**Tracked rock-drilling rig for small quarries**

**Who and why**
- Quarry and small-mine contractors drill blast holes, anchor holes and rock-bolt holes on benches that a truck rig can't reach.
- One operator works on foot beside the machine and must see the hole.
- Owners repair it themselves, with hand tools, a lathe and a welding set.

**What it must do**
- Drill vertically, at least 1 m ahead of the tracks.
- Drill horizontally up to 2.4 m above ground, both straight ahead and square to at least one side.
- Push with 12 kN, pull back with 20 kN, and turn a jammed string with 1,000 Nm.
- Carry 250 kg of drill string.
- Travel at 1.5 km/h or more and climb 20° ramps.
- Stand firm on broken ground: supports reach 100 mm below track level.
- Work five hours at full power before refuelling or recharging. There is no mains supply.

**What it must fit**
- T38 rods, 1.83 m long, with 55 mm couplings.
- Flushing air at 7 bar from the site's own compressor.
- The fleet's 24 V lamps and spares.
- A trailer: the tracks stand on a bed 1.8 m wide, and the rig weighs no more than 5.5 t ready to travel.

**Safety and surroundings**
- Emergency stops to EN ISO 13850 at every operating place and along the turning string.
- Rock dust, mud, rain and daily washing down.

**Business**
- 12 rigs a year.
- Middle of the market: buyers compare prices, but a day's standstill costs them more than a better joint.
- The maker is a steel fabricator with a machine shop. There is no budget for patterns, moulds or press tools, and two fitters assemble each rig.

The designer's answer:

**Getting the drill to the hole**

The brief asks for two things that pull apart: vertical holes well ahead of the tracks, and level holes at head height, also square to the side. A mast hinged on the chassis nose would be the cheapest answer, and it drills vertically well enough. But it can't turn sideways, and its level holes all come out at one height. So I carry the mast on a boom: swing, lift, a knuckle at the boom's nose, an upright swivel, and a cradle that tilts and in which the mast slides.

With a 1,060 mm boom at 17° and the mast upright, the drill axis stands about 2.45 m ahead of the swing post, 1.4 m beyond the tracks. With the boom at 52° and the mast level, the axis is 2.74 m up. The slide's 780 mm then brings the mast's foot onto the rock.

What hangs on the boom decides everything behind it. I estimate 1,450 kg for knuckle, cradle, mast and head, about 2.1 m ahead of the post. That and the boom make 31 kNm.

**Oil, not air**

There is air on site, but at 7 bar a cylinder needs 36 times the area that it needs at 250 bar. My 100 mm lift cylinder would become 600 mm. So the site's air only flushes the hole and carries oil mist to the head. A 48 kW diesel drives three gear pumps. Two of them feed drilling: 62 L/min at 180 bar and 55 L/min at 200 bar, together 37 kW. The third gives 42 L/min at 250 bar for travel and setting up. At 0.23 kg/kWh the engine burns 13 L/h, so 75 L of fuel, less 5 L that lie below the outlet, lasts 5.3 hours.

**The joints and what they must hold**

- Lift: with the mast upright and 8 kN on the winch hook, the boom's foot pin sees about 48 kNm. The 100 mm cylinder pushes 196 kN at a lever of 0.26 m there, which is 51 kNm. Only 6% over an estimate, this isn't shown yet: the weight and the lower boom angles must be settled, and the bore enlarged if need be.
- Tilt: the worst case is a level mast with slide and feed drawn fully back and the string on the head, about 20 kNm. The shortest lever is 0.124 m, and 196 kN on it gives 24 kNm.
- Swivel: that same mast on a 20° side slope wants 6.2 kNm. A cylinder straight onto the 217 mm lever would have only 81 mm of leverage at the ends of a 136° range, so 7.6 kNm: enough to hold the mast, but a thin margin for starting and stopping it. A rocker and link keep at least 147 mm, so 13.9 kNm. I take the linkage.
- Knuckle: a 90 mm cylinder through a rocker and links gives 22 kNm in mid-range, but only about 14 kNm at the shortest lever.

Stop tubes inside the swing, lift, swivel and tilt cylinders end the stroke before plates meet. A counterbalance valve on every barrel holds the load if a hose bursts.

The post that carries all this has two ribs, 30 mm thick and 140 mm deep at the foot. Their section modulus is 2 × 30 × 140² / 6 = 196,000 mm³. The upright mast gives 158 MPa. A full 8 kN on the hook adds 20 kNm and makes it 260 MPa, against a yield of about 345 MPa. That is a margin of 1.3 for the ribs alone, where lifting asks for 1.5. But they are welded to a 20 mm back plate. I count 100 mm of its width with each rib, and take the section under the lower lug, where the ribs are only 128 mm deep: 25 million mm⁴ over 89 mm is 280,000 mm³. That gives 182 MPa and a margin of 1.9. The welds' fatigue life is still to be worked out.

**Feeding and turning**

A rod of 1.83 m plus its coupling needs more than 2 m of travel, so I set 2,200 mm. A plain feed cylinder of that stroke would be about 4,640 mm long when extended, and the mast beam is 3,935 mm. A duplex roller chain, with its upper run on top of the beam and its lower run inside, does it instead: 1,700 Nm on a 69 mm sprocket radius pulls 24.6 kN, and the chain breaks at 106 kN. Pushing down is limited by the machine's weight. I estimate that 17 kN would lift the front legs, so the regulator ends at 14 kN.

A 160 cc motor gives 465 Nm, which is not enough directly. One gear stage of 46:18 at 95% brings 1,130 Nm to the spindle. The hammer is a bought 12 kW percussion unit. The parts that the shank wears out (driver, thrust sleeve, guide bush) are separate and can be pressed out. At the mast's foot two 100 mm cylinders grip the rods, and a hardened bush of 57 mm bore centres the string and passes the 55 mm couplings.

**Making twelve a year without patterns**

Castings are out, so the structure is S355 plate, mostly 10 to 30 mm thick, laser-cut, welded, and bored after welding. This asks for flat outlines with round ends, and for bosses that are plain turned rings. Covers, consoles and tank are folded sheet. I make ten cylinders in four bores, so that glands, pistons and bases repeat. The 33 pivots share headed pins of 30, 40, 60 and 80 mm in 42CrMo4. Nearly all are greased through the pin, so fresh grease pushes the dirt out. The mast slides on bronze strips, and acetal pads take up its side play. The strips are bolted in and the pads lie in pockets under the retainers, so both can be replaced.

Bought: track groups and final drives, engine, pumps, valve banks, winch, feed gearbox, percussion unit, clamp cylinders, bearings and seals.

**Hoses and the operator's place**

The drilling levers sit on a desk at the end of a swinging arm on the right, so the operator can stand clear and see the hole. Its hoses hang in a slack bight, and cross the track in a steel duct. Those for the mast then pass ahead of the swing post's foot, climb the boom and loop ahead of the knuckle, and the head's own go on through a link carrier. The travel and set-up levers are on a fixed console on the tank.

Three stop buttons and a trip wire along the mast are wired in series on the 24 V circuit. Opening that loop drops both the fuel solenoid and the first pump's unloading valve.

**Assembly and service**

The welded chassis comes first, then final drives, rollers, legs and tracks. The power unit is lowered into the open house. Jacks, swing bracket, tank and consoles follow, then the boom, joint by joint. The mast is craned into the cradle and held by two retainers with 14 bolts each; carriage and rod clamp go on last. Two fitters can do this because nearly every pivot is one pin, one cap and one bolt.

**Check against the brief**

- Vertical hole 1 m ahead of the tracks: met, 1.4 m.
- Level holes up to 2.4 m, ahead and to one side: met at the top, 2.74 m; missed low down straight ahead. The knuckle can make up for only 54° of boom travel and the tilt for 3° more, so the lowest level hole ahead is at about 1.8 m. To the side the mast stays level when boom and knuckle tip forward, so it reaches lower; to be tested. I ask the buyer: may the rig stand alongside the face for low holes, or must boom and knuckle be reworked? The swivel reaches 91° to the left but only 45° to the right.
- Push 12 kN, pull 20 kN, turn 1,000 Nm: in vertical holes the push is met by calculation, with 14 kN down. The 21.8 kN up (24.6 kN less the weight of head and carriage) leave only 9% for friction, which has to be measured. The 1,130 Nm are for a running motor; its starting torque on a jammed string must come from its maker. In a level hole to the side, 12 kN at 2.4 m tips the rig with 29 kNm. Lifted off its tracks it misses this: the jacks stand 620 mm from the middle and the front legs only 380 mm, so 4.9 t resist with about 25 kNm. With the tracks left on the ground, their edges at 800 mm give about 38 kNm. But a mast drawn fully back hangs out on the desk's side and takes about 13 kNm of that away: the tilt joint's 20, less 5 for the string and 2 because that joint stands 0.21 m nearer the rock. The 25 kNm left miss it too, and the regulator's full 14 kN at 2.74 m makes 38 kNm, toward the operator's desk. With the mast's 13 that is 51 kNm, so jacks and front legs must spread well beyond 1.1 m from the middle and draw in for the trailer; how far is to be worked out. Straight ahead the push tips the rig back over its jacks, helped by a drawn-back mast; that sum is still to be done.
- 250 kg of string: met at the lift joint (about 35 kNm against 51) and the tilt joint (20 against 24), missed at the knuckle. Within 20° of its end the knuckle can't hold a loaded mast that is out of balance; the operator must first balance it with slide and feed. Forgetting that could bring the mast down. With the mast upright and 8 kN on the hook the knuckle is short in mid-range too: 1,450 kg at 0.93 m and the hook at 1.33 m make 24 kNm against its 22. So it needs a bigger bore; its worst moment has to be worked out first.
- 1.5 km/h: not shown. 42 L/min at 250 bar pull at most 35 kN at 1.8 km/h, and 56 kN only at 1.1 km/h, so the final drives need two speeds or smaller motors. For a 20° ramp about 21 kN is needed, which either gives; stability there is to be tested.
- Supports 100 mm below track level: met. The rear jacks reach 120 mm and the front legs further.
- Five hours: 5.3 by estimate, too close to call met. The engine's consumption has to be measured, and the fuel space enlarged if it falls short.
- T38 rods of 1.83 m: met, with 2.2 m of travel and the 57 mm bore. Air at 7 bar: the line is drawn, its pressure loss not worked out. 24 V: the model has one battery, of a usual 12 V size, so it needs a second in series.
- Trailer bed of 1.8 m: met, the tracks measure 1.6 m. The desk and its arm hang out beyond the bed; the width on the road is to be worked out.
- 5.5 t: about 4.9 t with oil and fuel, by estimate; to be weighed.
- Stops to EN ISO 13850: to be tested. Two of the pumps deliver until the engine has run down, so they need unloading valves too.
- Dust, mud, rain and washing: to be tested. The flat bars over the tracks leave 52 mm above the grousers and the hose duct 45 mm, so packed clay will need clearing.
- Price: not costed.

Another weak spot stays open: the swivel linkage's outer bushes, which are heavily pressed when the cylinder stalls. Their pressure must be worked out, and the bushes lengthened if it is too high.

To the buyer: the model that follows still has the weak knuckle, the narrow supports, a single battery, two pumps without unloading valves and final drives whose speed isn't shown. No rig can be released until all of these are put right and the question of the low holes straight ahead is settled.

design.py (build123d, millimetres) builds the pieces and their assembly, and ends with product, the parts list, where each made piece names the folder of its shop programs. Its other words: bodies: what moves as one, the first standing still; joins: how the copies of a body hold; joints: a tree, each at 0 in the pose drawn; loops: pins that close a linkage; couples: gears, screws, belts and cables; cables: drawn only; order: each copy with the way it comes from, and how far; show: about six seconds of the product at work; yearly: how many are made in a year; spec: the ratings, loads, sizes and flows of such a product; drives: what moves each axis; tools: tool points with their payload; tolerances: datums, sizes and fits that matter, by piece. Part 1 of 10:

FILE: design.py
"""Tracked mine and quarry drilling rig: crawler, swinging boom, knuckle, swivel, tilting cradle, sliding mast and top hammer."""

import math
from collections import namedtuple

from build123d import *


# ---------------------------------------------------------------- sizes
# Pivots: the play comes off the pin; every bush is a wrapped bronze one of ISO 3547, greased through its pin or by a nipple of its own.
PLAY = 0.1
SIDE_PLAY = 1
WELD_GAP = 0.4  # a cut hole is this much larger than the tube welded into it
LIGHT_PIN, PIN, MAIN_PIN, KINGPIN = 30, 40, 60, 80
BUSH_SEAT = {LIGHT_PIN: 34, PIN: 44, MAIN_PIN: 65, KINGPIN: 85}
BUSH_PRESS = 0.06
CAP_BOLT = {LIGHT_PIN: 10, PIN: 12, MAIN_PIN: 16, KINGPIN: 16}
CAP_RIM, CAP_T, CAP_DRAW = 12, 10, 0.5
GREASE_THREAD, GREASE_PITCH, GREASE_CORE, GREASE_THREAD_L, NIPPLE_STUD = 13.157, 1.337, 11.8, 9, 6.5  # G1/4 for a nipple of DIN 71412
GREASE_OUTLET, GREASE_REACH = 4, 140
BOSS_D, HEAVY_BOSS_D, MAIN_BOSS_D, SLEEVE_D = 70, 84, 96, 120
THRUST_T, THRUST_PLAY = 6, 0.4  # two rings leave more play than the cap draws the ears
CLEAR = {3: 3.4, 6: 6.6, 8: 9, 10: 11, 12: 13.5, 16: 17.5}  # ISO 273, medium
PITCH = {3: 0.5, 6: 1, 8: 1.25, 10: 1.5, 12: 1.75, 16: 2, 20: 2.5, 24: 3}
HEX_HEAD = {6: (10, 4), 8: (13, 5.3), 10: (16, 6.4), 12: (18, 7.5), 16: (24, 10)}  # across flats, height
PANEL_THREAD, PANEL_HOLE = 22, 22.5  # IEC 60947-5-1 panel devices
SHEET, LUG, CHEEK = 3, 20, 25
RIVET_NUT_D, RIVET_NUT_L = 9, 12

# Cylinders, measured from the base pin
EYE_R, HEAVY_EYE_R, EYE_W, NECK = 40, 48, 50, 50
FORK = EYE_W / 2 + SIDE_PLAY  # half the gap that takes an eye
BASE_T, SPIGOT = 14, 6
NUT_ROOM, PISTON_L, GLAND_L, GLAND_THREAD_L, COLLAR_T, ROD_STUB = 26, 36, 44, 22, 7, 7
TUBE_START = NECK + BASE_T
PISTON_START = TUBE_START + SPIGOT + NUT_ROOM
PISTON_END = PISTON_START + PISTON_L
DEAD_LENGTH = PISTON_END + GLAND_L + COLLAR_T + ROD_STUB + NECK
WALL, ROD_THREAD, GLAND_STEP, GLAND_PITCH = 7.5, 24, 5, 2  # the gland's thread is a step over the bore
GLAND_THREAD_START, GLAND_THREAD_END = GLAND_L - GLAND_THREAD_L + 3, GLAND_L - 4
ROD_OF = {70: 40, 80: 40, 90: 50, 100: 56}  # bore: rod
ROD_BEVEL = {40: 5, 50: 10, 56: 10}  # the groove weld to the eye fills it
BASE_BEVEL, BASE_LAND = 30, 1.5  # tube and base make a V of 60 degrees; the spigot backs its root
BEVEL_RUN = (WALL - BASE_LAND) * math.tan(math.radians(BASE_BEVEL))
GLAND_NOSE, GLAND_RING_Z, GLAND_RING_W, ROD_SEAL_Z, ROD_SEAL_W = 7, 10.5, 5.5, 24, 8
WIPER_Z, WIPER_W, WIPER_H, WIPER_LAND = 44, 5, 8, 2.5  # housing of ISO 6195 A: the lip stands out through a short land, bored 5 over the rod
SEAL_START, SEAL_L, STOP_TUBE_WALL, STOP_TUBE_PRESS = 5, 26, 8, 0.06
PORT_SPIGOT, PORT_H, PORT_THREAD, PORT_PITCH, PORT_STUD = 9, 18, 16, 1.5, 12  # M16x1.5 of ISO 9974
BASE_PORT, GLAND_PORT = TUBE_START + 24, PISTON_END + 2  # over the piston's nut and over the gland's nose, so that no seal reaches a port
VALVE_BACK, VALVE_FRONT, VALVE_HALF, PIPE_Z, ELBOW_REACH = 20, 70, 20, 12, 28
TRUNNION_T, TRUNNION_BACK, TRUNNION_HALF, TRUNNION_SIDE = 100, 134, 84, 64
TRUNNION_PIN_D, TRUNNION_PILOT, TRUNNION_LOCK, TRUNNION_LOCK_D = MAIN_PIN - 0.04, 30, 14, 12.5  # the pin's seat, and the hole for the bolt across it
BAR, OUTRIGGER_BAR, SWING_BAR, SLIDE_BAR = 250, 200, 140, 120  # the set-up bank's relief valve, and its port reliefs
DRILLING_BAR = 200  # the drilling bank's relief valve
O_RING_Z, O_RING_GROOVE = 20, 2.4  # between piston and rod

# Crawler
TRACK_Y, SHOE_W = 650, 300
LINK_PITCH, LINKS, SPROCKET_TEETH = 101.6, 40, 21
TREAD_R, SHOE_R, SHOE_T, WHEEL_Z = 148, 194, 6, 214
WHEELBASE = (LINKS - SPROCKET_TEETH / 2) / 2 * LINK_PITCH
SPROCKET_X = -685
IDLER_X = SPROCKET_X + WHEELBASE
ROLLER_R, ROLLER_X = 50, (-420, -100, 220, 540)
ROLLER_Z = WHEEL_Z - TREAD_R + ROLLER_R
FRAME_HALF, FRAME_T, FRAME_TOP = 90, 10, 345
DRIVE_BOLTS, DRIVE_PILOT, DRIVE_PCD, SPROCKET_PCD = 12, 165, 192, 216
DRIVE_PLATE_R, DRIVE_PLATE_Y, DRIVE_TIE_Z, DRIVE_RIB_Z, DRIVE_RIB_W, DRIVE_RIB_T = 146, TRACK_Y - FRAME_HALF - FRAME_T - CHEEK, 337, 77, 70, 15
BULKHEAD_X, SPRING_Z, SPRING_BOLT_Y = 180, 236, 35
IDLER_BLOCK, RECOIL = 45, 50  # half a yoke block, and how far the idler gives way
IDLER_LIP, IDLER_LIP_T = 38, 8  # the lips of a yoke block straddle the frame's side, and guide the idler sideways
TENSIONER_X, TENSIONER_D = 520, 90  # the grease cylinder; a window in each frame side reaches its ports

# Chassis
SILL_Y, SILL_W, SILL_H, SILL_Z, SILL_REAR, SILL_FRONT = 380, 100, 120, 320, -1320, 400
AXLE_X, AXLE_W, AXLE_H = (-330, 250), 160, 80
AXLE_BACK = AXLE_X[0] - AXLE_W / 2
DRIVE_GUSSET_X = AXLE_BACK + 25
BEARER, JACK_BEARER_X, CROSS_BAR_X = 80, -890, (-520, -145)
BAR_T, FENDER_BEARERS = 40, ((170, -1), (170, 1), (360, -1))  # flat bars on packers leave 52 over the grousers
BEARER_Z = SILL_Z + SILL_H
DECK_T, DECK_Z, DECK_HALF, DECK_REAR = 10, 530, 830, -850
BAR_Z = DECK_Z - DECK_T - BAR_T
DUCT_X, DUCT_HALF, DUCT_FLOOR = 12, 112, 473  # takes the desk's hoses over the right track
ANCHOR_HALF, ANCHOR_BACK = 60, 70  # the swing cylinder's bracket
JACK_X, JACK_Y, JACK_TOP = -1005, 620, 800
JACK_PIPE = 35 + WALL + PORT_H + PIPE_Z
JACK_BOLTS = [(x, y) for x in (-59, 59) for y in (-60, 60)]
OILER_X, OILER_Y, OILER_FOOT = 150, 680, 85

# Legs; leg sizes run along the leg from its pivot
LEG_PIVOT, LEG_ANCHOR = (480, 262), (545, 400)
LEG_L, LEG_DROP, LEG_EAR = 790, 10, (461, 86)
LEG_HALF = FORK + LUG
PAD_DROP = 75

# Engine house
HOUSE_REAR, HOUSE_FRONT, HOUSE_HALF, HOUSE_TOP, SKIRT_Z = -1880, -1080, 780, 1300, 316
HOUSE_X = (HOUSE_REAR + HOUSE_FRONT) / 2
SIDE_T, POST, FLOOR_T = 4, 50, 10
FLOOR_Z = BEARER_Z + FLOOR_T
EAVES = HOUSE_TOP - SHEET
INSIDE_X, INSIDE_Y = (HOUSE_FRONT - HOUSE_REAR) / 2 - SHEET, HOUSE_HALF - SIDE_T  # half sizes
DOOR_W, DOOR_H, DOOR_T, DOOR_Z, DOOR_LAP = 720, 745, 2, 880, 20
LOUVRES, LOUVRE_PITCH, LOUVRE_L, LOUVRE_W, LOUVRE_H = 10, 52, 480, 24, 9
HINGE_X, HINGE_OUT, HINGE_Z, LATCH_X = -368, 10, 275, 300
KEEPER_X, KEEPER_HALF, KEEPER_T, KEEPER_EDGE, KEEPER_RAMP = INSIDE_X - POST - 20, 45, 4, 1, 20
ROOF_SCREWS = [(x * (INSIDE_X - POST / 2), y) for x in (-1, 1) for y in (-660, -240, 240, 660)]
PANEL_Y, PANEL_Z, PANEL_W, PANEL_H = -580, 865, 270, 730
PANEL_SCREWS = [(x * 120, y * 350) for x in (-1, 1) for y in (-1, 0, 1)]
PANEL_DEVICES = [(-30, 240), (10, -55), (10, -135)]
BEACON_AT, REST_X, HOUSE_LAMP = (-1180, -455), -1125, (-700, 1265)
HOSE_PORT_Y, HOSE_PORT_Z = 200, 485
# Power unit, about the middle of the house floor
MOUNT_H, CRANK_Z, FLYWHEEL_Y = 50, 270, -290
MOUNTS = [(x, y) for x in (-270, 270) for y in (-150, 330)]
RADIATOR_Y, RADIATOR_FOOT = 630, 290
COOLER_HALF, COOLER_LOW, COOLER_TOP = 55, 90, 750
AIR_DUCT_HALF, AIR_DUCT_T, AIR_DUCT_LAP, DOOR_SEAL_W, DOOR_SEAL_T, DOOR_SEAL_SQUEEZE = 250, 2, 28, 16, 8, 2.5
AIR_DUCT_L, AIR_DUCT_FLOOR = HOUSE_HALF - DOOR_SEAL_T + DOOR_SEAL_SQUEEZE - RADIATOR_Y - COOLER_HALF, COOLER_LOW + 12
AIR_DUCT_SCREWS = [(x, COOLER_HALF - 17) for x in (-200, 0, 200)]
BATTERY_AT, BATTERY_L, BATTERY_W, BATTERY_H, STRAP_FOOT = (-245, -520), 350, 175, 200, 120
FILTER_AT, FILTER_FOOT = (260, -640), 70
PUMP_BOLT = 73  # SAE B two-bolt flange
PUMP_INLET_REACH, SUCTION_BORE, SUCTION_VALVE_L = 110, 51, 135
RETURN_VALVE_L, RETURN_TAIL = 62, 60
ENGINE_TOP = 620
AIR_FILTER_AT, SILENCER_AT, CAN_FOOT = (110, -130), (-110, 230), 100

# Tank: 275 L of oil, and 75 L of fuel behind a wall on the left
TANK_REAR, TANK_FRONT, TANK_HALF, TANK_T, TANK_FOOT_T = -1075, -110, 405, 4, 6
TANK_Z = DECK_Z + TANK_FOOT_T
TANK_KNEE, TANK_TOP = (-715, 1020), 1290
TANK_PATH = [(TANK_FRONT, TANK_Z), (TANK_FRONT, TANK_KNEE[1]), TANK_KNEE, (TANK_REAR + 24, TANK_TOP), (TANK_REAR, TANK_TOP)]
TANK_BOLTS = [(x, y * (TANK_HALF + 22)) for x in (-820, -450, -210) for y in (-1, 1)]
FILLER_UP, FILLER_THREAD = 105, 60
SUCTION_PORT, RETURN_PORT, FUEL_PORT, SUCTION_THREAD = (-350, 630), (-80, 640), (365, 570), 60
FUEL_WALL_Y, BAFFLE_Y, FUEL_FILLER, FUEL_BEND_D, FUEL_BEND_WALL, FUEL_BEND_R = 200, -215, (-760, 915), 60.3, 2.9, 76
DRAINS, OIL_LEVEL, FUEL_LEVEL, LEVEL_SPAN = [(-790, 0), (-790, 280)], (-890, 910), (-450, 810), 254
HAND_HOLE, HAND_HOLE_D, HAND_COVER_D, HAND_RING_T, HAND_COVER_T, GASKET_T, GASKET_SQUEEZE = (-298, 780), 130, 190, 12, 6, 2, 0.3
HAND_BOLT_R, HAND_BOLTS = 81, 6

# Control cabinet on the far side of the house front
CABINET_Y, CABINET_W, CABINET_BACK = 450, 310, 4
CABINET_PATH = [(HOUSE_FRONT + CABINET_BACK, 995), (-975, 995), (-835, 1085), (-835, 1205), (HOUSE_FRONT + CABINET_BACK, 1290)]
CABINET_MIDDLE = (CABINET_Y + CABINET_W / 2, 1120)
CABINET_SCREWS = [(x * 105, y * 100) for x in (-1, 1) for y in (-1, 1)]
LID_MIDDLE, LID_W, LID_H = (-975, 1135), 120, 130  # the opening over the fuses
LID_SCREWS = [(x * (LID_W / 2 + 12), y * (LID_H / 2 - 15)) for x in (-1, 1) for y in (-1, 1)]
CABINET_DEVICES = [(70, 80), (70, 200), (160, 130)]
BOARD_L, BOARD_W, BOARD_T, BOARD_STAND, BOARD_HOLE = 160, 100, 1.6, 10, 3.2
BOARD_SCREWS = [(x, y * 44) for x in (-74, -12, 74) for y in (-1, 1)]
BOARD_GROMMET, BOARD_PLUG_Y = (0, -68), -38
BOARD_PLUGS = {"J1": -62, "J2": -42, "J3": -26, "J4": -4, "J5": 12, "J6": 34, "J7": 52}

# Set-up console on the tank's side
CONSOLE_X, CONSOLE_L, CONSOLE_PAD_T = -660, 544, 12
CONSOLE_BACK = -TANK_HALF - CONSOLE_PAD_T
CONSOLE_PATH = [(CONSOLE_BACK - SHEET, 1005), (-565, 1005), (-670, 950), (-670, 695), (CONSOLE_BACK - SHEET, 695)]
CONSOLE_MIDDLE = (CONSOLE_X + CONSOLE_L / 2, 850)
FASCIA_L, FASCIA_H, FASCIA_DOWN = 520, 180, 100
FASCIA_SCREWS = [(x * 248, y * 78) for x in (-1, 1) for y in (-1, 1)]
SETUP_LEVERS, LEVER_PITCH, LEVER_DROP = 11, 38, 30
BANK_BOLTS = [(x * 220, y * 40) for x in (-1, 1) for y in (-1, 1)]
CONSOLE_GAUGES, CONSOLE_KNOBS = [(62, 190), (62, 460)], [(62, 325), (62, 50)]
CONSOLE_STOP = (-610, 860)
RAIL_D, RAIL_R, RAIL_OUT, RAIL_Z = 12, 30, 95, (722, 935)

# Swing-out arm and drilling console
ARM_PIVOT, ARM_L, ARM_ANGLE = (425, -895), 430, 254
ARM_Z, ARM_H, ARM_W, ARM_LUG = 415, 140, 60, 15
ARM_WASHER, SPRING_ROOM, SPRING_H, ARM_PIN_HEAD = 2, 4.5, 2.4, 44  # the disc spring is 4.15 high when free
TOP_LUG_Z, TOP_LUG_R = ARM_Z + ARM_H + ARM_WASHER + SPRING_ROOM, 66
LOCK_R, LOCK_PIN, ARM_LOCKS, DESK_LOCKS = 52, 10, (-30, 0, 50, 100), (-60, 0, 60, 115)  # the angles at which a pin locks arm and desk
POST_AT, POST_W, POST_H = (385, -795), 70, 460
DESK_ANGLE, DESK_L, DESK_PIVOT = 245, 600, (-88, -150)  # the desk's x runs toward the driller
DESK_LUG_HALF, DESK_TAB_HALF, DESK_LUG_Z = 80, 70, (ARM_Z - ARM_WASHER - ARM_LUG, TOP_LUG_Z)
DESK_FLOOR, DESK_W, DESK_TOP = 250, 390, 600
DESK_PATH = [(DESK_W, DESK_FLOOR), (DESK_W, 500), (195, 500), (100, DESK_TOP), (0, DESK_TOP)]
DESK_COVER_SCREWS = [(27, 278), (27, 532), (211, 461), (361, 461), (361, 278)]
DESK_SCREWS = [(x * 72, y * 270) for x in (-1, 1) for y in (-1, 1)]
DESK_LEVERS, DESK_LEVER_PITCH, DESK_BANK_X = 6, 75, 292
DESK_BANK_BOLTS = [(x * 40, y * 200) for x in (-1, 1) for y in (-1, 1)]
DESK_GAUGES, DESK_KNOBS, DESK_STOP = [(69, y) for y in (55, 135, 215, 295)], [(69, 378), (69, 458)], (69, 535)
DESK_INLETS, DESK_OUTLET, DESK_PORT_Z = (-220, -175), 220, 24  # along the bank's base
HOOD_Y, HOOD_L, HOOD_W, HOOD_H = 10, 340, 90, 90

# Swing post and boom; boom sizes run along the boom from its foot pin
SWING_X, SWING_LOW, SWING_HIGH, SWING_BACK = -10, 531, 849, -105
POST_RIB_Y, POST_RIB_T, POST_RIB_X, POST_TOE, POST_TOP, SWING_RIB_X = 150, 30, 30, 55, 890, 197
POST_HOLE_Y, POST_HOLE_Z, POST_HOLE_W, POST_HOLE_H = 245, 404, 88, 100  # the hoses pass the post's back outside its ribs
SWING_RAM_Z, SWING_ANCHOR, SWING_LEVER = 630, (-710, -600), (270, -590)
FOOT, LIFT_ANCHOR = (150, 770), (232, 520)
BOOM_L, BOOM_ANGLE, BOOM_HALF, BOOM_SIDE_T = 1060, 52, 95, 12
LIFT_EAR, KNUCKLE_EAR, ROCKER_PIVOT = (828, -146), (104, 110), (919, -10)
JAW = BOOM_HALF + SIDE_PLAY  # half the gap that takes the boom
JAW_OUT = JAW + CHEEK

# Knuckle, from the boom's nose pin
ROCKER_L, LINK_L, KNUCKLE_LEVER, KNUCKLE_LEVER_ANGLE = 268, 193, 198, 141
KNUCKLE_REAR, KNUCKLE_FRONT = -200, 62
ELBOW_BUSH_L, ELBOW_GREASE = 30, (FORK + BOOM_HALF) / 2  # two bushes a side, and a nipple over the gap between them

# Swivel
SWIVEL_X, SWIVEL_ANGLE = 1056, 85
HOUSING_LOW, HOUSING_HIGH = 1790, 2000
HOUSING_WEB_X, HOUSING_WEB_SLANT, HOUSING_WALL_T, HOUSING_RIGHT, HOUSING_LEFT = 728, 27, 10, -112, 118  # the web slants clear of the rocker
HOUSING_WALL_H = HOUSING_HIGH - HOUSING_LOW - 2 * LUG
HOUSING_WEB_L, HOUSING_DRAIN = (HOUSING_LEFT - HOUSING_RIGHT - 2 * HOUSING_WALL_T) / math.cos(math.radians(HOUSING_WEB_SLANT)), (120, 20)
SWIVEL_RAM_Z = (HOUSING_LOW + HOUSING_HIGH) / 2
TRUNNION, SWIVEL_ROCKER_PIVOT = (590, -230), (908, 25)
SWIVEL_ROCKER_L, SWIVEL_LINK_L, SWIVEL_ROCKER_BOW = 456, 308, (143, -50)  # the rocker bows round the kingpin's sleeve
SWIVEL_ROCKER_T, SWIVEL_ROCKER_END = 40, 40
SWIVEL_ELBOW_HALF = FORK + SWIVEL_ROCKER_T + SIDE_PLAY + LUG
# Mast frame from here on: x along the mast toward its foot, from the swivel's axis
SWIVEL_LEVER = (85, -200)
TURRET_LOW, TURRET_HIGH, TURRET_BACK, TURRET_BACK_T = HOUSING_LOW - 20, HOUSING_HIGH + 20, 260, 60
TILT_PIVOT, TILT_ANCHOR, TILT_EAR = (209, 2192), (-68, 2102), (-625, 2216)

# Cradle and slide
CRADLE_REAR, CRADLE_FRONT, CRADLE_LOW, CRADLE_TOP, CRADLE_T = -680, 520, 2254, 2392, 15
CRADLE_IN = JAW_OUT + SIDE_PLAY
CRADLE_OUT = CRADLE_IN + LUG
CRADLE_RIBS = (-640, -400, -160, 80, 320, 480)
SLIDE_Z, SLIDE_ANCHOR, SLIDE_LUG = 2315, 250, -856
WAY_HALF, WAY_PLAY, WAY_SHIM, WAY_OUT, WAY_BOLT_Y = 150, 1, 0.5, 190, 171
SIDE_PAD_L, SIDE_PAD_T, SIDE_PAD_PROUD, SLIDE_PADS, CARRIAGE_PADS = 150, 9, 3, (-540, 380), (0, 560)
CRADLE_BOLTS = range(-600, 441, 80)

# Mast
MAST_CROWN, MAST_FOOT, MAST_HALF, MAST_LOW, MAST_TOP = -2535, 1400, 120, 2398, 2548
MAST_T, MAST_FLANGE_T, MAST_END_T = 8, 12, 12
WAY_START, RAIL_START, RAIL_W, RAIL_T = -780, -2350, 70, 15
RAIL_TOP = MAST_TOP + RAIL_T
HAND_HOLES, HAND_HOLE_Z = (-685, -561), 2466
FEED_X, FEED_Z, FEED_TEETH, FEED_PITCH, FEED_LINKS = -2440, 2491, 17, 25.4, 308  # ISO 606 16B-2, duplex, breaks at 106 kN
FEED_R = FEED_PITCH / 2 / math.sin(math.pi / FEED_TEETH)
FEED_CENTRES = (FEED_LINKS - FEED_TEETH) / 2 * FEED_PITCH
CHAIN_H, CHAIN_IN, CHAIN_W, CHAIN_ROW, CHAIN_ROLLER, CHAIN_PIN, CHAIN_HUB = 21, 17, 64, 15.94, 15.88, 8.28, 113
CHAIN_GUIDE_T, CHAIN_GUIDE_L = 4, 3500
SPLINES, SPLINE_IN, SPLINE_OUT, SPLINE_W = 8, 42, 48, 8  # ISO 14
ANCHOR_SPAN, ANCHOR_END, ANCHOR_T, ANCHOR_HOLE, ANCHOR_LINK, TURNBUCKLE_LINK = 11, 16, 15, 8.5, 104, 124
FEED_PAD_T, FEED_GEAR_D, FEED_GEAR_L, FEED_INPUT, FEED_BEVEL_D = 20, 185, 92, 132, 124
FEED_REACH, FEED_MOTOR_END = MAST_HALF + FEED_PAD_T, -345
FEED_BOLT_R, FEED_BOLT_ANGLES = 165 / 2, (-112.5, -67.5, -22.5, 22.5, 67.5, 112.5)  # none lies under the motor
FEED_STROKE = 2200
TRIP_REAR, TRIP_FRONT, TRIP_Z, TRIP_WIRE_Z = (-2305, -345), (1130, -235), 2440, 2650
CROSSING_X = MAST_FOOT - 100  # leads and hoses pass under the mast here, beyond the cradle's reach

# Crown and winch
CROWN_Y, CROWN_HALF, CROWN_T, CROWN_FLANGE_T = 45, 42, 10, 15
CROWN_BOLTS = [(CROWN_Y + y, z) for y in (-60, 60) for z in (2425, 2523)]
TOP_SHEAVE, LOW_SHEAVE, TOP_SHEAVE_R, LOW_SHEAVE_R = (-2806, 2740), (-2671, 2384), 66, 80
ROPE, GROOVE_R, GROOVE_DEPTH, GROOVE_FLANK = 8, 4.25, 10, 22.5  # the rope bends on 15 and 18.5 of its diameters
STOP_TIE, STOP_TIE_D, KEEPER_R, KEEPER_ANGLE, KEEPER_D = (-2675, 2845), 20, 74, 115, 12
HOOK_X, HOOK_DROP, HOOK_PIN, HOOK_SWING, CROWN_BACK_ANGLE = -2662, 8, 92, 50, 107.5
CROWN_LAMP, LAMP_RISE = (-2783, 2688), 16
WINCH_X, WINCH_Z, DRUM_R, DRUM_W, DRUM_START = -1245, 2272, 64, 140, -112.5  # the rope's room is centred on the sheaves
WINCH_BOLTS = [(x * 118, y * 70) for x in (-1, 1) for y in (-1, 1)]

# Hose carrier and its tray
TRAY_Y, TRAY_W, TRAY_H, TRAY_REAR, TRAY_FRONT = 425, 190, 75, -2545, -1230  # the carrier rolls past the feed drive
TRAY_ARMS, TRAY_ARM_W, TRAY_ARM_T, TRAY_BOLT_Y = (-2120, -1470), 60, 10, (40, 85)
CARRIER_H, CARRIER_W, CARRIER_R, CARRIER_PITCH, CARRIER_LOW = 70, 160, 200, 80, 2365
CARRIER_FIXED, CARRIER_LOOP, CARRIER_MOVING = -1280, -1680, -320
CARRIER_BOLT_Y = 45
SHELF_ARM_T, SHELF_FOOT = 15, (60, 190)

# Carriage and drill head
CARRIAGE_REAR, CARRIAGE_FRONT, PAD_T, CARRIAGE_GAP = -120, 680, 10, 25
CARRIAGE_Z = RAIL_TOP + PAD_T
CARRIAGE_BOLTS, PAD_SCREWS, PAD_Y = (-80, 140, 420, 640), (-70, 280, 630), 115
GUIDE_X, GUIDE_Z, GUIDE_T = 450, 2515, 15
GUIDE_SCREWS = [(x * 150, 46) for x in (-1, 1)]
DRILL_Z, CASE_X, COVER_T, CASE_L = 2740, 380, 25, 130
CASE_FRONT = CASE_X + 2 * COVER_T + CASE_L
SOLE_T, SOLE_Z = 16, CARRIAGE_Z + LUG
CASE_FOOT = DRILL_Z - SOLE_Z - SOLE_T
MODULE, WHEEL_TEETH, PINION_TEETH, GEAR_START, GEAR_FACE = 4, 46, 18, 40, 45
BACKLASH, HUB_R, HUB_BORE, KEY_W, KEY_DEPTH = 0.2, 39, 54, 10, 3.3  # key of DIN 6885
MOTOR_ANGLE, MOTOR_PILOT, MOTOR_BOLT, MOTOR_SHAFT = 150, 82.55, 53.2, 32  # SAE A two-bolt flange
BEARING_IN, BEARING_OUT, BEARING_W = 65, 100, 23  # 32013
NEEDLE_IN, NEEDLE_OUT, NEEDLE_W, NEEDLE_Z, NEEDLE_PRESS = 45, 52, 20, 159, 0.06  # BK4520
PINION_FACE, PINION_HUB, PINION_L = GEAR_FACE + 6, NEEDLE_IN - 0.02, 138
DRIVER_HEX, THRUST_BORE, GUIDE_BUSH_D, GUIDE_BUSH_L, HEAD_PRESS = 46, 44, 55, 70, 0.05  # the shank's wearing parts
BEARING_SEAT, FEED_BEARING_SEAT = BEARING_IN + 0.03, 79.97  # n5 on the spindle, N7 for the 6208
SEAL_OUT, SEAL_W, SEAL_PRESS, SPINDLE_BACK, SPINDLE_END, COLLAR_ROOM = 80, 8, 0.1, -9, 190, 58  # a shaft seal outside each bearing keeps the air out of the gear case
AIR_SLOT_W, AIR_SLOT_DEEP, LUBE_JET, LUBE_Z = 5, 2, 2, -17  # the jet meters 0.2 m3/min of oily air; every way behind it is ten times as wide
SLEEVE_END = COVER_T + CASE_L + BEARING_W
HEX_END, SHANK_D, SHANK_HEX, NOSE_L, NOSE_THREAD, NOSE_BOLT_R, HAMMER_BOLT_R = 85, 45, 36, 200, 80, 74, 78
SHANK_BACK, SHANK_FLOAT, HAMMER_STROKE, NOSE_SHIM = 2, 8, 35, 1
SHANK_END = CASE_FRONT - CASE_X + 515
HEAD_BOLTS, FOOT_BOLTS, HEAD_FOOT_T = [(x, y * 95) for x in (35, 600, 648) for y in (-1, 1)], [(100, y * 95) for y in (-1, 1)], 15
HEAD_DOWELS, HEAD_DOWEL, HEAD_DOWEL_PRESS, HEAD_DOWEL_PLAY = [(60, 50), (630, -50)], 20, 0.07, 0.04
ACCUMULATOR_Z, ACCUMULATOR_D = -400, 105  # under the hammer

# Hose ways
RISER_X, RISER_Y, DUCT_Z = -333, -473, 390  # the slot in the deck, and the duct between the sills
JACK_HOLE, LAMP_HOLE = (-720, -RISER_Y), (-655, 1239)
WIRE_HOLE, LOOM_HOLE, PORT_HOLE, HOSE_HOLE = 12, 40, 64, 110  # a socket spanner passes the largest
BIGHT_X, BIGHT_Y, BIGHT_Z, BIGHT_W = -520, -940, 270, 260  # the desk's hoses hang back beside the track, with slack for the whole swing of arm and desk
HOSE_EYE_T, BIG_LANE, SMALL_LANE = 10, 75, 152

# Rod clamp
CLAMP_REAR, CLAMP_X, CLAMP_GAP, CLAMP_HALF, CLAMP_TOP = 880, 1220, 140, 205, 2850
CLAMP_BOLTS = [(x, y * 132) for x in (910, 1030, 1360) for y in (-1, 1)]
CLAMP_BORE = 100
CLAMP_END, CLAMP_PORT_Y, CLAMP_VALVE_HALF, CLAMP_VALVE_T = 192, 30, 30, 20
CLAMP_RAM_BOLTS = [(x * 50, y * 68) for x in (-1, 1) for y in (-1, 1)]
JAW_T, JAW_OPEN, JAW_STROKE, JAW_STEP, JAW_STEPS = 60, 54, 52, 4, 4  # they grip rods of 32 to 76
JAW_HALF, JAW_FLOOR, JAW_POCKET = CLAMP_GAP / 2 - 0.5, 20, 26
CLAMP_HOLE, ROD_GUIDE_BORE, ROD_GUIDE_D, ROD_GUIDE_T = 96, 57, 160, 12  # it passes the 55 mm coupling of T38 rods
ROD_GUIDE_BOLT_R, ROD_GUIDE_ANGLES = 65, (-20, 20, 160, 200)


# ---------------------------------------------------------------- drawing aids
def polar(r, angle, about=(0, 0)):
    return (about[0] + r * math.cos(math.radians(angle)), about[1] + r * math.sin(math.radians(angle)))


def heading(a, b):
    return math.degrees(math.atan2(b[1] - a[1], b[0] - a[0]))


def turned_about(point, angle, about):
    """A point given along a link, seen from the link's parent."""
    return polar(math.hypot(*point), heading((0, 0), point) + angle, about)


def meet(a, ra, b, rb, side):
    """Where two links from a and b meet: left of a-b for side 1."""
    d = math.dist(a, b)
    return polar(ra, heading(a, b) + side * math.degrees(math.acos((ra**2 + d**2 - rb**2) / (2 * ra * d))), a)


def ring_of(r, count, start=0):
    return [polar(r, start + 360 / count * k) for k in range(count)]


def moved(points, x, y):
    return [(x + u, y + v) for u, v in points]


def closed(stations):
    """A face from stations: (point,) is a corner, (start, end) a chamfer, (start, middle, end) an arc."""
    edges = []
    for here, after in zip(stations, stations[1:] + stations[:1]):
        if len(here) > 1:
            edges.append(Edge.make_three_point_arc(*here) if len(here) == 3 else Edge.make_line(*here))
        if math.dist(here[-1], after[0]) > 1e-6:
            edges.append(Edge.make_line(here[-1], after[0]))
    return Face(Wire(edges))


def contour(*corners):
    """A face through corners (x, y); a third number rounds the corner, or chamfers it if negative."""
    stations = []
    for before, here, after in zip(corners[-1:] + corners[:-1], corners, corners[1:] + corners[:1]):
        size, at = here[2] if len(here) > 2 else 0, here[:2]
        back, on = heading(at, before), heading(at, after)
        half = ((on - back + 180) % 360 - 180) / 2
        if size > 0:
            run, rise = size / abs(math.tan(math.radians(half))), size / abs(math.sin(math.radians(half))) - size
            stations.append((polar(run, back, at), polar(rise, back + half, at), polar(run, on, at)))
        else:
            stations.append((polar(-size, back, at), polar(-size, on, at)) if size else (at,))
    return closed(stations)


def wrap(*wheels):
    """A face wrapped anticlockwise round circles (x, y, r); r = 0 is a corner and a negative r a hollow."""
    normals = [heading(a, b) - 90 + math.degrees(math.asin((a[2] - b[2]) / math.dist(a[:2], b[:2]))) for a, b in zip(wheels, wheels[1:] + wheels[:1])]
    stations = []
    for (x, y, r), start, end in zip(wheels, normals[-1:] + normals[:-1], normals):
        sweep = (end - start) % 360 if r > 0 else -((start - end) % 360)
        stations.append(tuple(polar(r, start + sweep * k / 2, (x, y)) for k in range(3)) if r else ((x, y),))
    return closed(stations)


def span(x0, x1, y0, y1, r=0):
    return contour((x0, y0, r), (x1, y0, r), (x1, y1, r), (x0, y1, r))


def bent_side(path, inward, t, r):
    """One face of a bent sheet, as corners with their radii: the path itself, or the path moved left by inward."""
    ways = [heading(a, b) for a, b in zip(path, path[1:])]
    corners = []
    for at, come, go in zip(path, ways[:1] + ways, ways + ways[-1:]):
        turn = (go - come + 180) % 360 - 180
        radius = 0 if turn == 0 else r + t - inward if turn > 0 else r + inward
        corners.append((*polar(inward / math.cos(math.radians(turn / 2)), come + turn / 2 + 90, at), radius))
    return corners


Fold = namedtuple("Fold", "path t r width")  # sheet bent along a path, with the metal on its left and inside radius r


def strip(fold):
    """The section of a bent sheet."""
    return contour(*bent_side(fold.path, 0, fold.t, fold.r), *bent_side(fold.path, fold.t, fold.t, fold.r)[::-1])


def hollow_section(w, h, wall):
    """Cold-formed hollow section of EN 10219."""
    return span(-w / 2, w / 2, -h / 2, h / 2, 2 * wall) - span(wall - w / 2, w / 2 - wall, wall - h / 2, h / 2 - wall, wall)


def tube_section(d, wall):
    return Face(Wire.make_circle(d / 2), [Wire.make_circle(d / 2 - wall)])


def leg(path, k):
    """The outer face of leg k of a bent sheet: x along the leg, y along the bends."""
    way = heading(path[k], path[k + 1])
    return Plane(origin=path[k], x_dir=polar(1, way), z_dir=polar(1, way - 90))


def gear_outline(teeth):
    """Involute teeth of 20 degrees, the first on +x."""
    pitch = MODULE * teeth / 2
    base, root, tip = pitch * math.cos(math.radians(20)), pitch - 1.25 * MODULE, pitch + MODULE
    unroll = lambda r: math.tan(a := math.acos(min(base / r, 1))) - a
    half = lambda r: math.degrees((math.pi * MODULE / 2 - BACKLASH) / (2 * pitch) + unroll(pitch) - unroll(r))
    low = max(base, root)
    radii = [low + (tip - low) * k / 5 for k in range(6)]
    edges = []
    for k in range(teeth):
        a, step = 360 / teeth * k, 360 / teeth
        edges += [Edge.make_spline([Vector(polar(r, a + s * half(r))) for r in radii]) for s in (-1, 1)]
        edges.append(Edge.make_three_point_arc(polar(tip, a - half(tip)), polar(tip, a), polar(tip, a + half(tip))))
        edges.append(Edge.make_three_point_arc(polar(root, a + half(low)), polar(root, a + step / 2), polar(root, a + step - half(low))))
        edges += [Edge.make_line(polar(root, a + s * half(low)), polar(low, a + s * half(low))) for s in (-1, 1) if low > root]
    face = Face(Wire(edges))
    corners = [v for v in face.vertices() if math.hypot(v.X, v.Y) < root + 0.01]
    return face.fillet_2d(0.45 * MODULE, corners) if low > root else face  # a pinion's gaps end round


def facing(z_dir, x_dir):
    return lambda x=0, y=0, z=0, turn=0: Location(Plane(origin=(x, y, z), x_dir=x_dir, z_dir=z_dir)) * Rot(0, 0, turn)


# Places, named for the way in which a piece's z points; turn is about that z.
up, down = facing((0, 0, 1), (1, 0, 0)), facing((0, 0, -1), (1, 0, 0))
right, left = facing((0, -1, 0), (1, 0, 0)), facing((0, 1, 0), (1, 0, 0))
fore, aft = facing((1, 0, 0), (0, 1, 0)), facing((-1, 0, 0), (0, -1, 0))


def pair(inner, t):
    """Two plates of thickness t that stand at inner to each side of the middle plane."""
    return [right(y=-inner), right(y=inner + t)]


def abreast(z, t):
    """A level plate of thickness t on z, and its twin turned over to the other side of the middle plane."""
    return [up(z=z), down(z=z + t)]


def both_ends(middle, width):
    """Two bushes pressed in from the ends of a bore that lies about middle."""
    return [middle * up(z=-width / 2), middle * down(z=width / 2)]


def outward(at, y):
    """Two round pieces on the cross axis through at = (x, z), pointing outward from y each side."""
    return [right(at[0], -y, at[1]), left(at[0], y, at[1])]


def block(x0, x1, y0, y1, z0, z1, edge=0, mode=Mode.ADD):
    """Feature: a box by its faces, with its edges broken."""
    box = Solid.make_box(x1 - x0, y1 - y0, z1 - z0, Plane((x0, y0, z0)))
    add(box.chamfer(edge, None, box.edges()) if edge else box, mode=mode)


def boss(place, d, length, edge=0, mode=Mode.ADD):
    """Feature: a round along the place's z, with its far edge rounded, or chamfered if edge is negative."""
    round_bar = Solid.make_cylinder(d / 2, length)
    far = round_bar.edges().sort_by(Axis.Z)[-1:]
    add(place * (round_bar.fillet(edge, far) if edge > 0 else round_bar.chamfer(-edge, None, far) if edge else round_bar), mode=mode)


def nut_head(flats, high):
    return Solid.extrude(contour(*ring_of(flats / math.sqrt(3), 6)), (0, 0, high))


def bore(place, d, length):
    """Feature: a flat-bottomed hole along the place's z."""
    boss(place, d, length, mode=Mode.SUBTRACT)


def drill_point(d):
    return d / 2 / math.tan(math.radians(70))


def blind_thread(d, depth, pitch=None):
    """Corners (r, depth) of a blind tapped hole: the thread, then three pitches of core hole and the drill's point."""
    pitch = pitch or PITCH[d]
    core = round(d - pitch, 1)
    return [(d / 2, 0), (d / 2, depth), (core / 2, depth), (core / 2, depth + 3 * pitch), (0, depth + 3 * pitch + drill_point(core))]


def tapped(place, d, depth):
    """Feature: a blind tapped hole along the place's z."""
    add(place * Solid.revolve(Plane.XZ * contour((0, 0), *blind_thread(d, depth)), 360, Axis.Z), mode=Mode.SUBTRACT)


# ---------------------------------------------------------------- linkage
NOSE = polar(BOOM_L, BOOM_ANGLE, FOOT)
LIFT_PIN, KNUCKLE_ANCHOR, ROCKER_PIN = (turned_about(p, BOOM_ANGLE, FOOT) for p in (LIFT_EAR, KNUCKLE_EAR, ROCKER_PIVOT))
LINK_EAR = polar(KNUCKLE_LEVER, KNUCKLE_LEVER_ANGLE)
LINK_PIN = polar(KNUCKLE_LEVER, KNUCKLE_LEVER_ANGLE, NOSE)
ELBOW = meet(ROCKER_PIN, ROCKER_L, LINK_PIN, LINK_L, 1)
TURRET_PIN = turned_about(SWIVEL_LEVER, SWIVEL_ANGLE, (SWIVEL_X, 0))
SWIVEL_ELBOW = meet(SWIVEL_ROCKER_PIVOT, SWIVEL_ROCKER_L, TURRET_PIN, SWIVEL_LINK_L, -1)
LEG_PIN, PAD_PIN = turned_about(LEG_EAR, -LEG_DROP, LEG_PIVOT), polar(LEG_L, -LEG_DROP, LEG_PIVOT)
ARM_END = polar(ARM_L, ARM_ANGLE, ARM_PIVOT)
MOTOR_AT = polar(MODULE * (WHEEL_TEETH + PINION_TEETH) / 2, MOTOR_ANGLE)
MOTOR_BOLTS = [polar(MOTOR_BOLT, MOTOR_ANGLE + a, MOTOR_AT) for a in (-90, 90)]
CASE_BOLTS = [*(polar(119, MOTOR_ANGLE + a) for a in (-115, -60, 80, 155, 190)), polar(61, MOTOR_ANGLE, MOTOR_AT)]
CASE_DOWELS = [polar(119, MOTOR_ANGLE + a) for a in (50, 217)]
FEED_BOLTS = [polar(FEED_BOLT_R, a) for a in FEED_BOLT_ANGLES]
ROD_GUIDE_BOLTS = [polar(ROD_GUIDE_BOLT_R, a) for a in ROD_GUIDE_ANGLES]
CASE_OUTLINE = [(-105, -CASE_FOOT, 0), (105, -CASE_FOOT, 0), (0, 0, 136), (*MOTOR_AT, 78)]
TRAY_PATH = [(-TRAY_W / 2, TRAY_H), (-TRAY_W / 2, 0), (TRAY_W / 2, 0), (TRAY_W / 2, TRAY_H)]
TRAY_Z = CARRIER_LOW - CARRIER_H / 2 - SHEET
SHELF_Z = TRAY_Z + 2 * CARRIER_R


def link_frame(a, angle, y=0):
    """The frame of a link that turns about a cross axis through a = (x, z)."""
    return Pos(a[0], y, a[1]) * Rot(0, -angle, 0)


BOOM = link_frame(FOOT, BOOM_ANGLE)
KNUCKLE = link_frame(NOSE, 0)
ROCKER = link_frame(ROCKER_PIN, heading(ROCKER_PIN, ELBOW))
LINK = link_frame(LINK_PIN, heading(LINK_PIN, ELBOW))
SWIVEL_ROCKER = up(*SWIVEL_ROCKER_PIVOT, SWIVEL_RAM_Z, heading(SWIVEL_ROCKER_PIVOT, SWIVEL_ELBOW))
SWIVEL_LINK = up(*TURRET_PIN, SWIVEL_RAM_Z, heading(TURRET_PIN, SWIVEL_ELBOW))
MAST = up(SWIVEL_X, turn=SWIVEL_ANGLE)
CROWN = MAST * Pos(0, CROWN_Y, 0)
HEAD = MAST * fore(CASE_X, 0, DRILL_Z)
MOTOR = HEAD * up(*MOTOR_AT, 0, MOTOR_ANGLE)
SPINDLE = HEAD * up(turn=MOTOR_ANGLE + 180 / WHEEL_TEETH)
FEED_DRIVE = MAST * left(FEED_X, FEED_REACH, FEED_Z, 180)
WINCH = MAST * Pos(WINCH_X, 0, WINCH_Z)
TOP_ROPE_R, LOW_ROPE_R = (r - GROOVE_DEPTH + ROPE / 2 for r in (TOP_SHEAVE_R, LOW_SHEAVE_R))
HOOK = CROWN * Pos(HOOK_X, 0, TOP_SHEAVE[1] + TOP_ROPE_R - HOOK_DROP)
BOOM_EYE = up(575, BOOM_HALF, 1330, 90)
KNUCKLE_EYE = KNUCKLE * fore(-58, JAW_OUT, -2)
TURRET_EYE = MAST * left(TURRET_BACK, 60, SWIVEL_RAM_Z)
CRADLE_EYE = MAST * fore(-285, CRADLE_OUT, 2290)
SIDES = (-1, 1)  # right, left
TRACK = [Pos(0, s * TRACK_Y, 0) for s in SIDES]
FINAL_DRIVE = [right(SPROCKET_X, -TRACK_Y, WHEEL_Z), left(SPROCKET_X, TRACK_Y, WHEEL_Z)]
ROLLERS = [track * right(x, 0, ROLLER_Z) for track in TRACK for x in ROLLER_X]
SILL = [Pos(0, s * SILL_Y, 0) for s in SIDES]
LEG = [link_frame(LEG_PIVOT, -LEG_DROP, s * SILL_Y) for s in SIDES]
PAD = [link_frame(PAD_PIN, 0, s * SILL_Y) for s in SIDES]
JACK = [up(JACK_X, s * JACK_Y, BEARER_Z, 90 + 90 * s) for s in SIDES]
HOUSE = Pos(HOUSE_X, 0, FLOOR_Z)
ENGINE = HOUSE * Pos(0, 0, MOUNT_H)
DOOR = [up(HOUSE_X, 0, DOOR_Z, turn) * right(y=-HOUSE_HALF) for turn in (0, 180)]
DOOR_HINGES = [door * Pos(HINGE_X, s * HINGE_Z, HINGE_OUT) for door in DOOR for s in SIDES]
LATCH = [door * up(LATCH_X, 0, DOOR_T) for door in DOOR]
FILLER = right(y=TANK_HALF - TANK_T) * Location(leg(TANK_PATH, 2)) * up(FILLER_UP, TANK_HALF - TANK_T)
FUEL_BEND = left(FUEL_FILLER[0], TANK_HALF, FUEL_FILLER[1])
FILLERS = [FILLER, up(FUEL_FILLER[0], TANK_HALF + FUEL_BEND_R, FUEL_FILLER[1] + FUEL_BEND_R + TANK_T)]  # oil, fuel
LEVELS = [right(OIL_LEVEL[0], -TANK_HALF, OIL_LEVEL[1]), left(FUEL_LEVEL[0], TANK_HALF, FUEL_LEVEL[1])]
HAND_COVER = fore(TANK_FRONT, *HAND_HOLE)
CABINET_LID = left(LID_MIDDLE[0], CABINET_Y + CABINET_W, LID_MIDDLE[1])
PANEL = fore(HOUSE_FRONT, PANEL_Y, PANEL_Z)
CABINET = right(y=CABINET_Y + CABINET_W - SHEET)
CABINET_TOP = CABINET * Location(leg(CABINET_PATH, 3))
CABINET_WALL = fore(HOUSE_FRONT, *CABINET_MIDDLE)
CONSOLE = fore(CONSOLE_X)
CONSOLE_SLOPE = CONSOLE * Location(leg(CONSOLE_PATH, 1))
FASCIA = CONSOLE * Location(leg(CONSOLE_PATH, 2)) * up(FASCIA_DOWN, CONSOLE_L / 2, 0, 90)
SETUP_BANK = right(CONSOLE_MIDDLE[0], CONSOLE_BACK, CONSOLE_MIDDLE[1])
ARM = up(*ARM_PIVOT, ARM_Z, ARM_ANGLE)
DESK = up(*ARM_END, 0, DESK_ANGLE) * Pos(-DESK_PIVOT[0], -DESK_PIVOT[1], 0)
LEVER_DECK = DESK * up(DESK_BANK_X, -DESK_L / 2, DESK_PATH[1][1])
DESK_COVER_SEATS = [DESK * face(x, y, z) for face, y in ((left, SHEET), (right, -DESK_L - SHEET)) for x, z in DESK_COVER_SCREWS]
LOCKS = [up(*polar(LOCK_R, ARM_ANGLE + turn, at), TOP_LUG_Z + ARM_LUG) for at, turn in ((ARM_PIVOT, 0), (ARM_END, 180))]
GAUGE_SLOPE = DESK * right() * Location(leg(DESK_PATH, 2))
JAW_SEAT = down(z=JAW_OPEN + JAW_T - CLAMP_HALF)
ROD_GUIDE = MAST * fore(CLAMP_X - CLAMP_GAP / 2 - LUG, 0, DRILL_Z)
CLAMP = [MAST * place for place in outward((CLAMP_X, DRILL_Z), CLAMP_HALF)]


class Ram:
    """A cylinder between two pins: z runs from the base pin to the rod, y along the pins, and the ports look along x turned by ports.
    Its ends are the axis's stops: the rod stands out by proud when the piston bottoms, and a stop tube on the rod shortens the stroke."""

    def __init__(self, bore, stroke, base, tip, pins, ports, valve, frame=Location(), length=None, proud=0, tube=0, elbows=(0, 180)):
        way = (Vector(tip) - Vector(base)).normalized()
        length = length or (Vector(tip) - Vector(base)).length
        self.bore, self.stroke, self.rod, self.radius = bore, stroke, ROD_OF[bore], bore / 2 + WALL
        self.closed, self.tube, self.travel = DEAD_LENGTH + stroke + proud, tube, stroke - tube
        self.out = length - self.closed
        self.base = frame * Location(Plane(origin=Vector(tip) - way * length, x_dir=Vector(pins).cross(way), z_dir=way))
        self.barrel = self.base * Rot(0, 0, ports)
        self.gland = self.base * Pos(0, 0, PISTON_END + stroke)
        self.piston = self.base * Pos(0, 0, PISTON_START + self.out)
        self.tip = self.base * Pos(0, 0, length)
        self.ports = [self.barrel * fore(self.radius, 0, z) for z in (BASE_PORT, GLAND_PORT + stroke)]
        self.elbows = [port * up(z=PORT_H, turn=turn) for port, turn in zip(self.ports, elbows)]
        self.pad = self.barrel * fore(self.radius, 0, valve)
        self.valve = self.pad * up(z=PORT_H)

    def push(self, bar=BAR):
        return math.pi / 4 * self.bore**2 * bar / 10

    def pull(self, bar=BAR):
        return self.push(bar) * (1 - (self.rod / self.bore) ** 2)


def across(at, y=0):
    return (at[0], y, at[1])


CROSS, UPRIGHT = (0, 1, 0), (0, 0, 1)
SWIVEL_STROKE, JACK_STROKE = 660, 380
TRUNNION_Z = DEAD_LENGTH + SWIVEL_STROKE - NECK - ROD_STUB - TRUNNION_BACK
SWING_RAM = Ram(70, 490, (*SWING_ANCHOR, SWING_RAM_Z), (*SWING_LEVER, SWING_RAM_Z), UPRIGHT, 180, 410, proud=10, tube=38)
LIFT_RAM = Ram(100, 390, across(LIFT_ANCHOR), across(LIFT_PIN), CROSS, 64, 250, proud=38, tube=53)
KNUCKLE_RAM = Ram(90, 365, across(KNUCKLE_ANCHOR), across(ELBOW), CROSS, 100, 290, proud=6)  # its rod's weld stays outside the wiper
SWIVEL_RAM = Ram(80, SWIVEL_STROKE, (*TRUNNION, SWIVEL_RAM_Z), (*SWIVEL_ELBOW, SWIVEL_RAM_Z), UPRIGHT, 180, 490,
                 length=TRUNNION_Z + math.dist(TRUNNION, SWIVEL_ELBOW), proud=32, tube=178)
TILT_RAM = Ram(100, 300, across(TILT_ANCHOR), across(TILT_EAR), CROSS, -55, 200, MAST, proud=21, tube=78)
SLIDE_RAM = Ram(70, 780, (SLIDE_ANCHOR, 0, SLIDE_Z), (SLIDE_LUG, 0, SLIDE_Z), CROSS, 90, 420, MAST)
LEG_RAM = [Ram(70, 130, across(LEG_PIN, s * SILL_Y), across(LEG_ANCHOR, s * SILL_Y), CROSS, -90 * s, 152, elbows=(90 * s, 90 * s)) for s in SIDES]
JACK_RAM = [Ram(70, JACK_STROKE, (JACK_X, s * JACK_Y, JACK_TOP + NECK), (JACK_X, s * JACK_Y, JACK_TOP + NECK - DEAD_LENGTH - JACK_STROKE), CROSS, -90 * s, 185) for s in SIDES]
PINNED_RAMS = [SWING_RAM, LIFT_RAM, KNUCKLE_RAM, TILT_RAM, SLIDE_RAM, *LEG_RAM]
RAMS = [*PINNED_RAMS, SWIVEL_RAM, *JACK_RAM]
HEAVY_RAMS, LIGHT_RAMS = [LIFT_RAM, KNUCKLE_RAM, TILT_RAM], [SWING_RAM, SLIDE_RAM, *LEG_RAM]
TRUNNION_BLOCK = SWIVEL_RAM.base * up(z=TRUNNION_Z - TRUNNION_T / 2)

TRUNNION_PINS = [SWIVEL_RAM.base * place for place in both_ends(right(z=TRUNNION_Z), 2 * (TRUNNION_HALF + LUG + 2 * SIDE_PLAY))]


class Pivot:
    """A pin through two ears that measure width outside; z runs from its head to its cap."""

    def __init__(self, middle, d, width):
        self.middle, self.d, self.width = middle, d, width
        self.pin, self.cap, self.bolt = (middle * Pos(0, 0, z) for z in (-width / 2, width / 2, width / 2 + CAP_T))


FORK_W, LEG_W = 2 * (FORK + LUG), 2 * (LEG_HALF + SIDE_PLAY + LUG)
SWING_POST_LOW, SWING_POST_HIGH = SWING_LOW - THRUST_T - CHEEK, SWING_HIGH + SIDE_PLAY + CHEEK
TURRET_W = TURRET_HIGH - TURRET_LOW + 2 * CHEEK
PIVOTS = {
    **{f"{side} {name}": Pivot(middle, PIN, width) for side, s, frame, out in zip(("right", "left"), SIDES, LEG, (right, left)) for name, middle, width in (
        ("leg", frame * out(), LEG_W), ("pad", frame * out(LEG_L), LEG_W),
        ("leg anchor", out(*across(LEG_ANCHOR, s * SILL_Y)), LEG_W), ("leg ear", frame * out(*across(LEG_EAR)), FORK_W))},
    **{name: Pivot(ARM * down(x, 0, ARM_H / 2), LIGHT_PIN, ARM_H + 2 * (ARM_WASHER + ARM_LUG)) for name, x in (("arm", 0), ("desk", ARM_L))},
    "swing": Pivot(down(SWING_X, 0, (SWING_POST_LOW + SWING_POST_HIGH) / 2), KINGPIN, SWING_POST_HIGH - SWING_POST_LOW),
    "swing anchor": Pivot(down(*SWING_ANCHOR, SWING_RAM_Z), PIN, FORK_W),
    "swing lever": Pivot(down(*SWING_LEVER, SWING_RAM_Z), PIN, FORK_W),
    "lift": Pivot(BOOM * right(), MAIN_PIN, 2 * JAW_OUT),
    "lift anchor": Pivot(right(*across(LIFT_ANCHOR)), MAIN_PIN, 2 * JAW_OUT),
    "lift ear": Pivot(right(*across(LIFT_PIN)), MAIN_PIN, 2 * BOOM_HALF),
    "knuckle": Pivot(KNUCKLE * right(), MAIN_PIN, 2 * JAW_OUT),
    "knuckle anchor": Pivot(right(*across(KNUCKLE_ANCHOR)), MAIN_PIN, 2 * BOOM_HALF),
    "rocker": Pivot(ROCKER * right(), PIN, 2 * JAW_OUT),
    "elbow": Pivot(right(*across(ELBOW)), MAIN_PIN, 2 * JAW_OUT),
    "link": Pivot(LINK * right(), PIN, 2 * JAW_OUT),
    "swivel": Pivot(up(SWIVEL_X, 0, SWIVEL_RAM_Z), KINGPIN, TURRET_W),
    "swivel rocker": Pivot(SWIVEL_ROCKER, PIN, HOUSING_HIGH - HOUSING_LOW),
    "swivel elbow": Pivot(up(*SWIVEL_ELBOW, SWIVEL_RAM_Z), PIN, 2 * SWIVEL_ELBOW_HALF),
    "swivel link": Pivot(SWIVEL_LINK, PIN, TURRET_W),
    "tilt": Pivot(MAST * right(*across(TILT_PIVOT)), MAIN_PIN, 2 * CRADLE_OUT),
    "tilt anchor": Pivot(MAST * right(*across(TILT_ANCHOR)), MAIN_PIN, 2 * JAW_OUT),
    "tilt ear": Pivot(MAST * right(*across(TILT_EAR)), MAIN_PIN, 2 * CRADLE_OUT),
    "slide anchor": Pivot(MAST * right(SLIDE_ANCHOR, 0, SLIDE_Z), PIN, 2 * CRADLE_OUT),
    "slide lug": Pivot(MAST * right(SLIDE_LUG, 0, SLIDE_Z), PIN, FORK_W),
    "feed idler": Pivot(MAST * right(FEED_X + FEED_CENTRES, 0, FEED_Z), PIN, 2 * JAW_OUT),
    "top sheave": Pivot(CROWN * right(*across(TOP_SHEAVE)), LIGHT_PIN, 2 * CROWN_HALF),
    "lower sheave": Pivot(CROWN * right(*across(LOW_SHEAVE)), LIGHT_PIN, 2 * CROWN_HALF),
}


GREASED = {**{name: pivot.pin * down(z=-CAP_T) for name, pivot in PIVOTS.items() if name not in ("arm", "desk")},
           **{f"trunnion {k}": place * down(z=-CAP_T) for k, place in enumerate(TRUNNION_PINS, 1)}}


def pivots(d, width=None):
    return [p for p in PIVOTS.values() if p.d == d and width in (None, p.width)]


def rams(bore_d, stroke=None):
    return [ram for ram in RAMS if ram.bore == bore_d and stroke in (None, ram.stroke)]
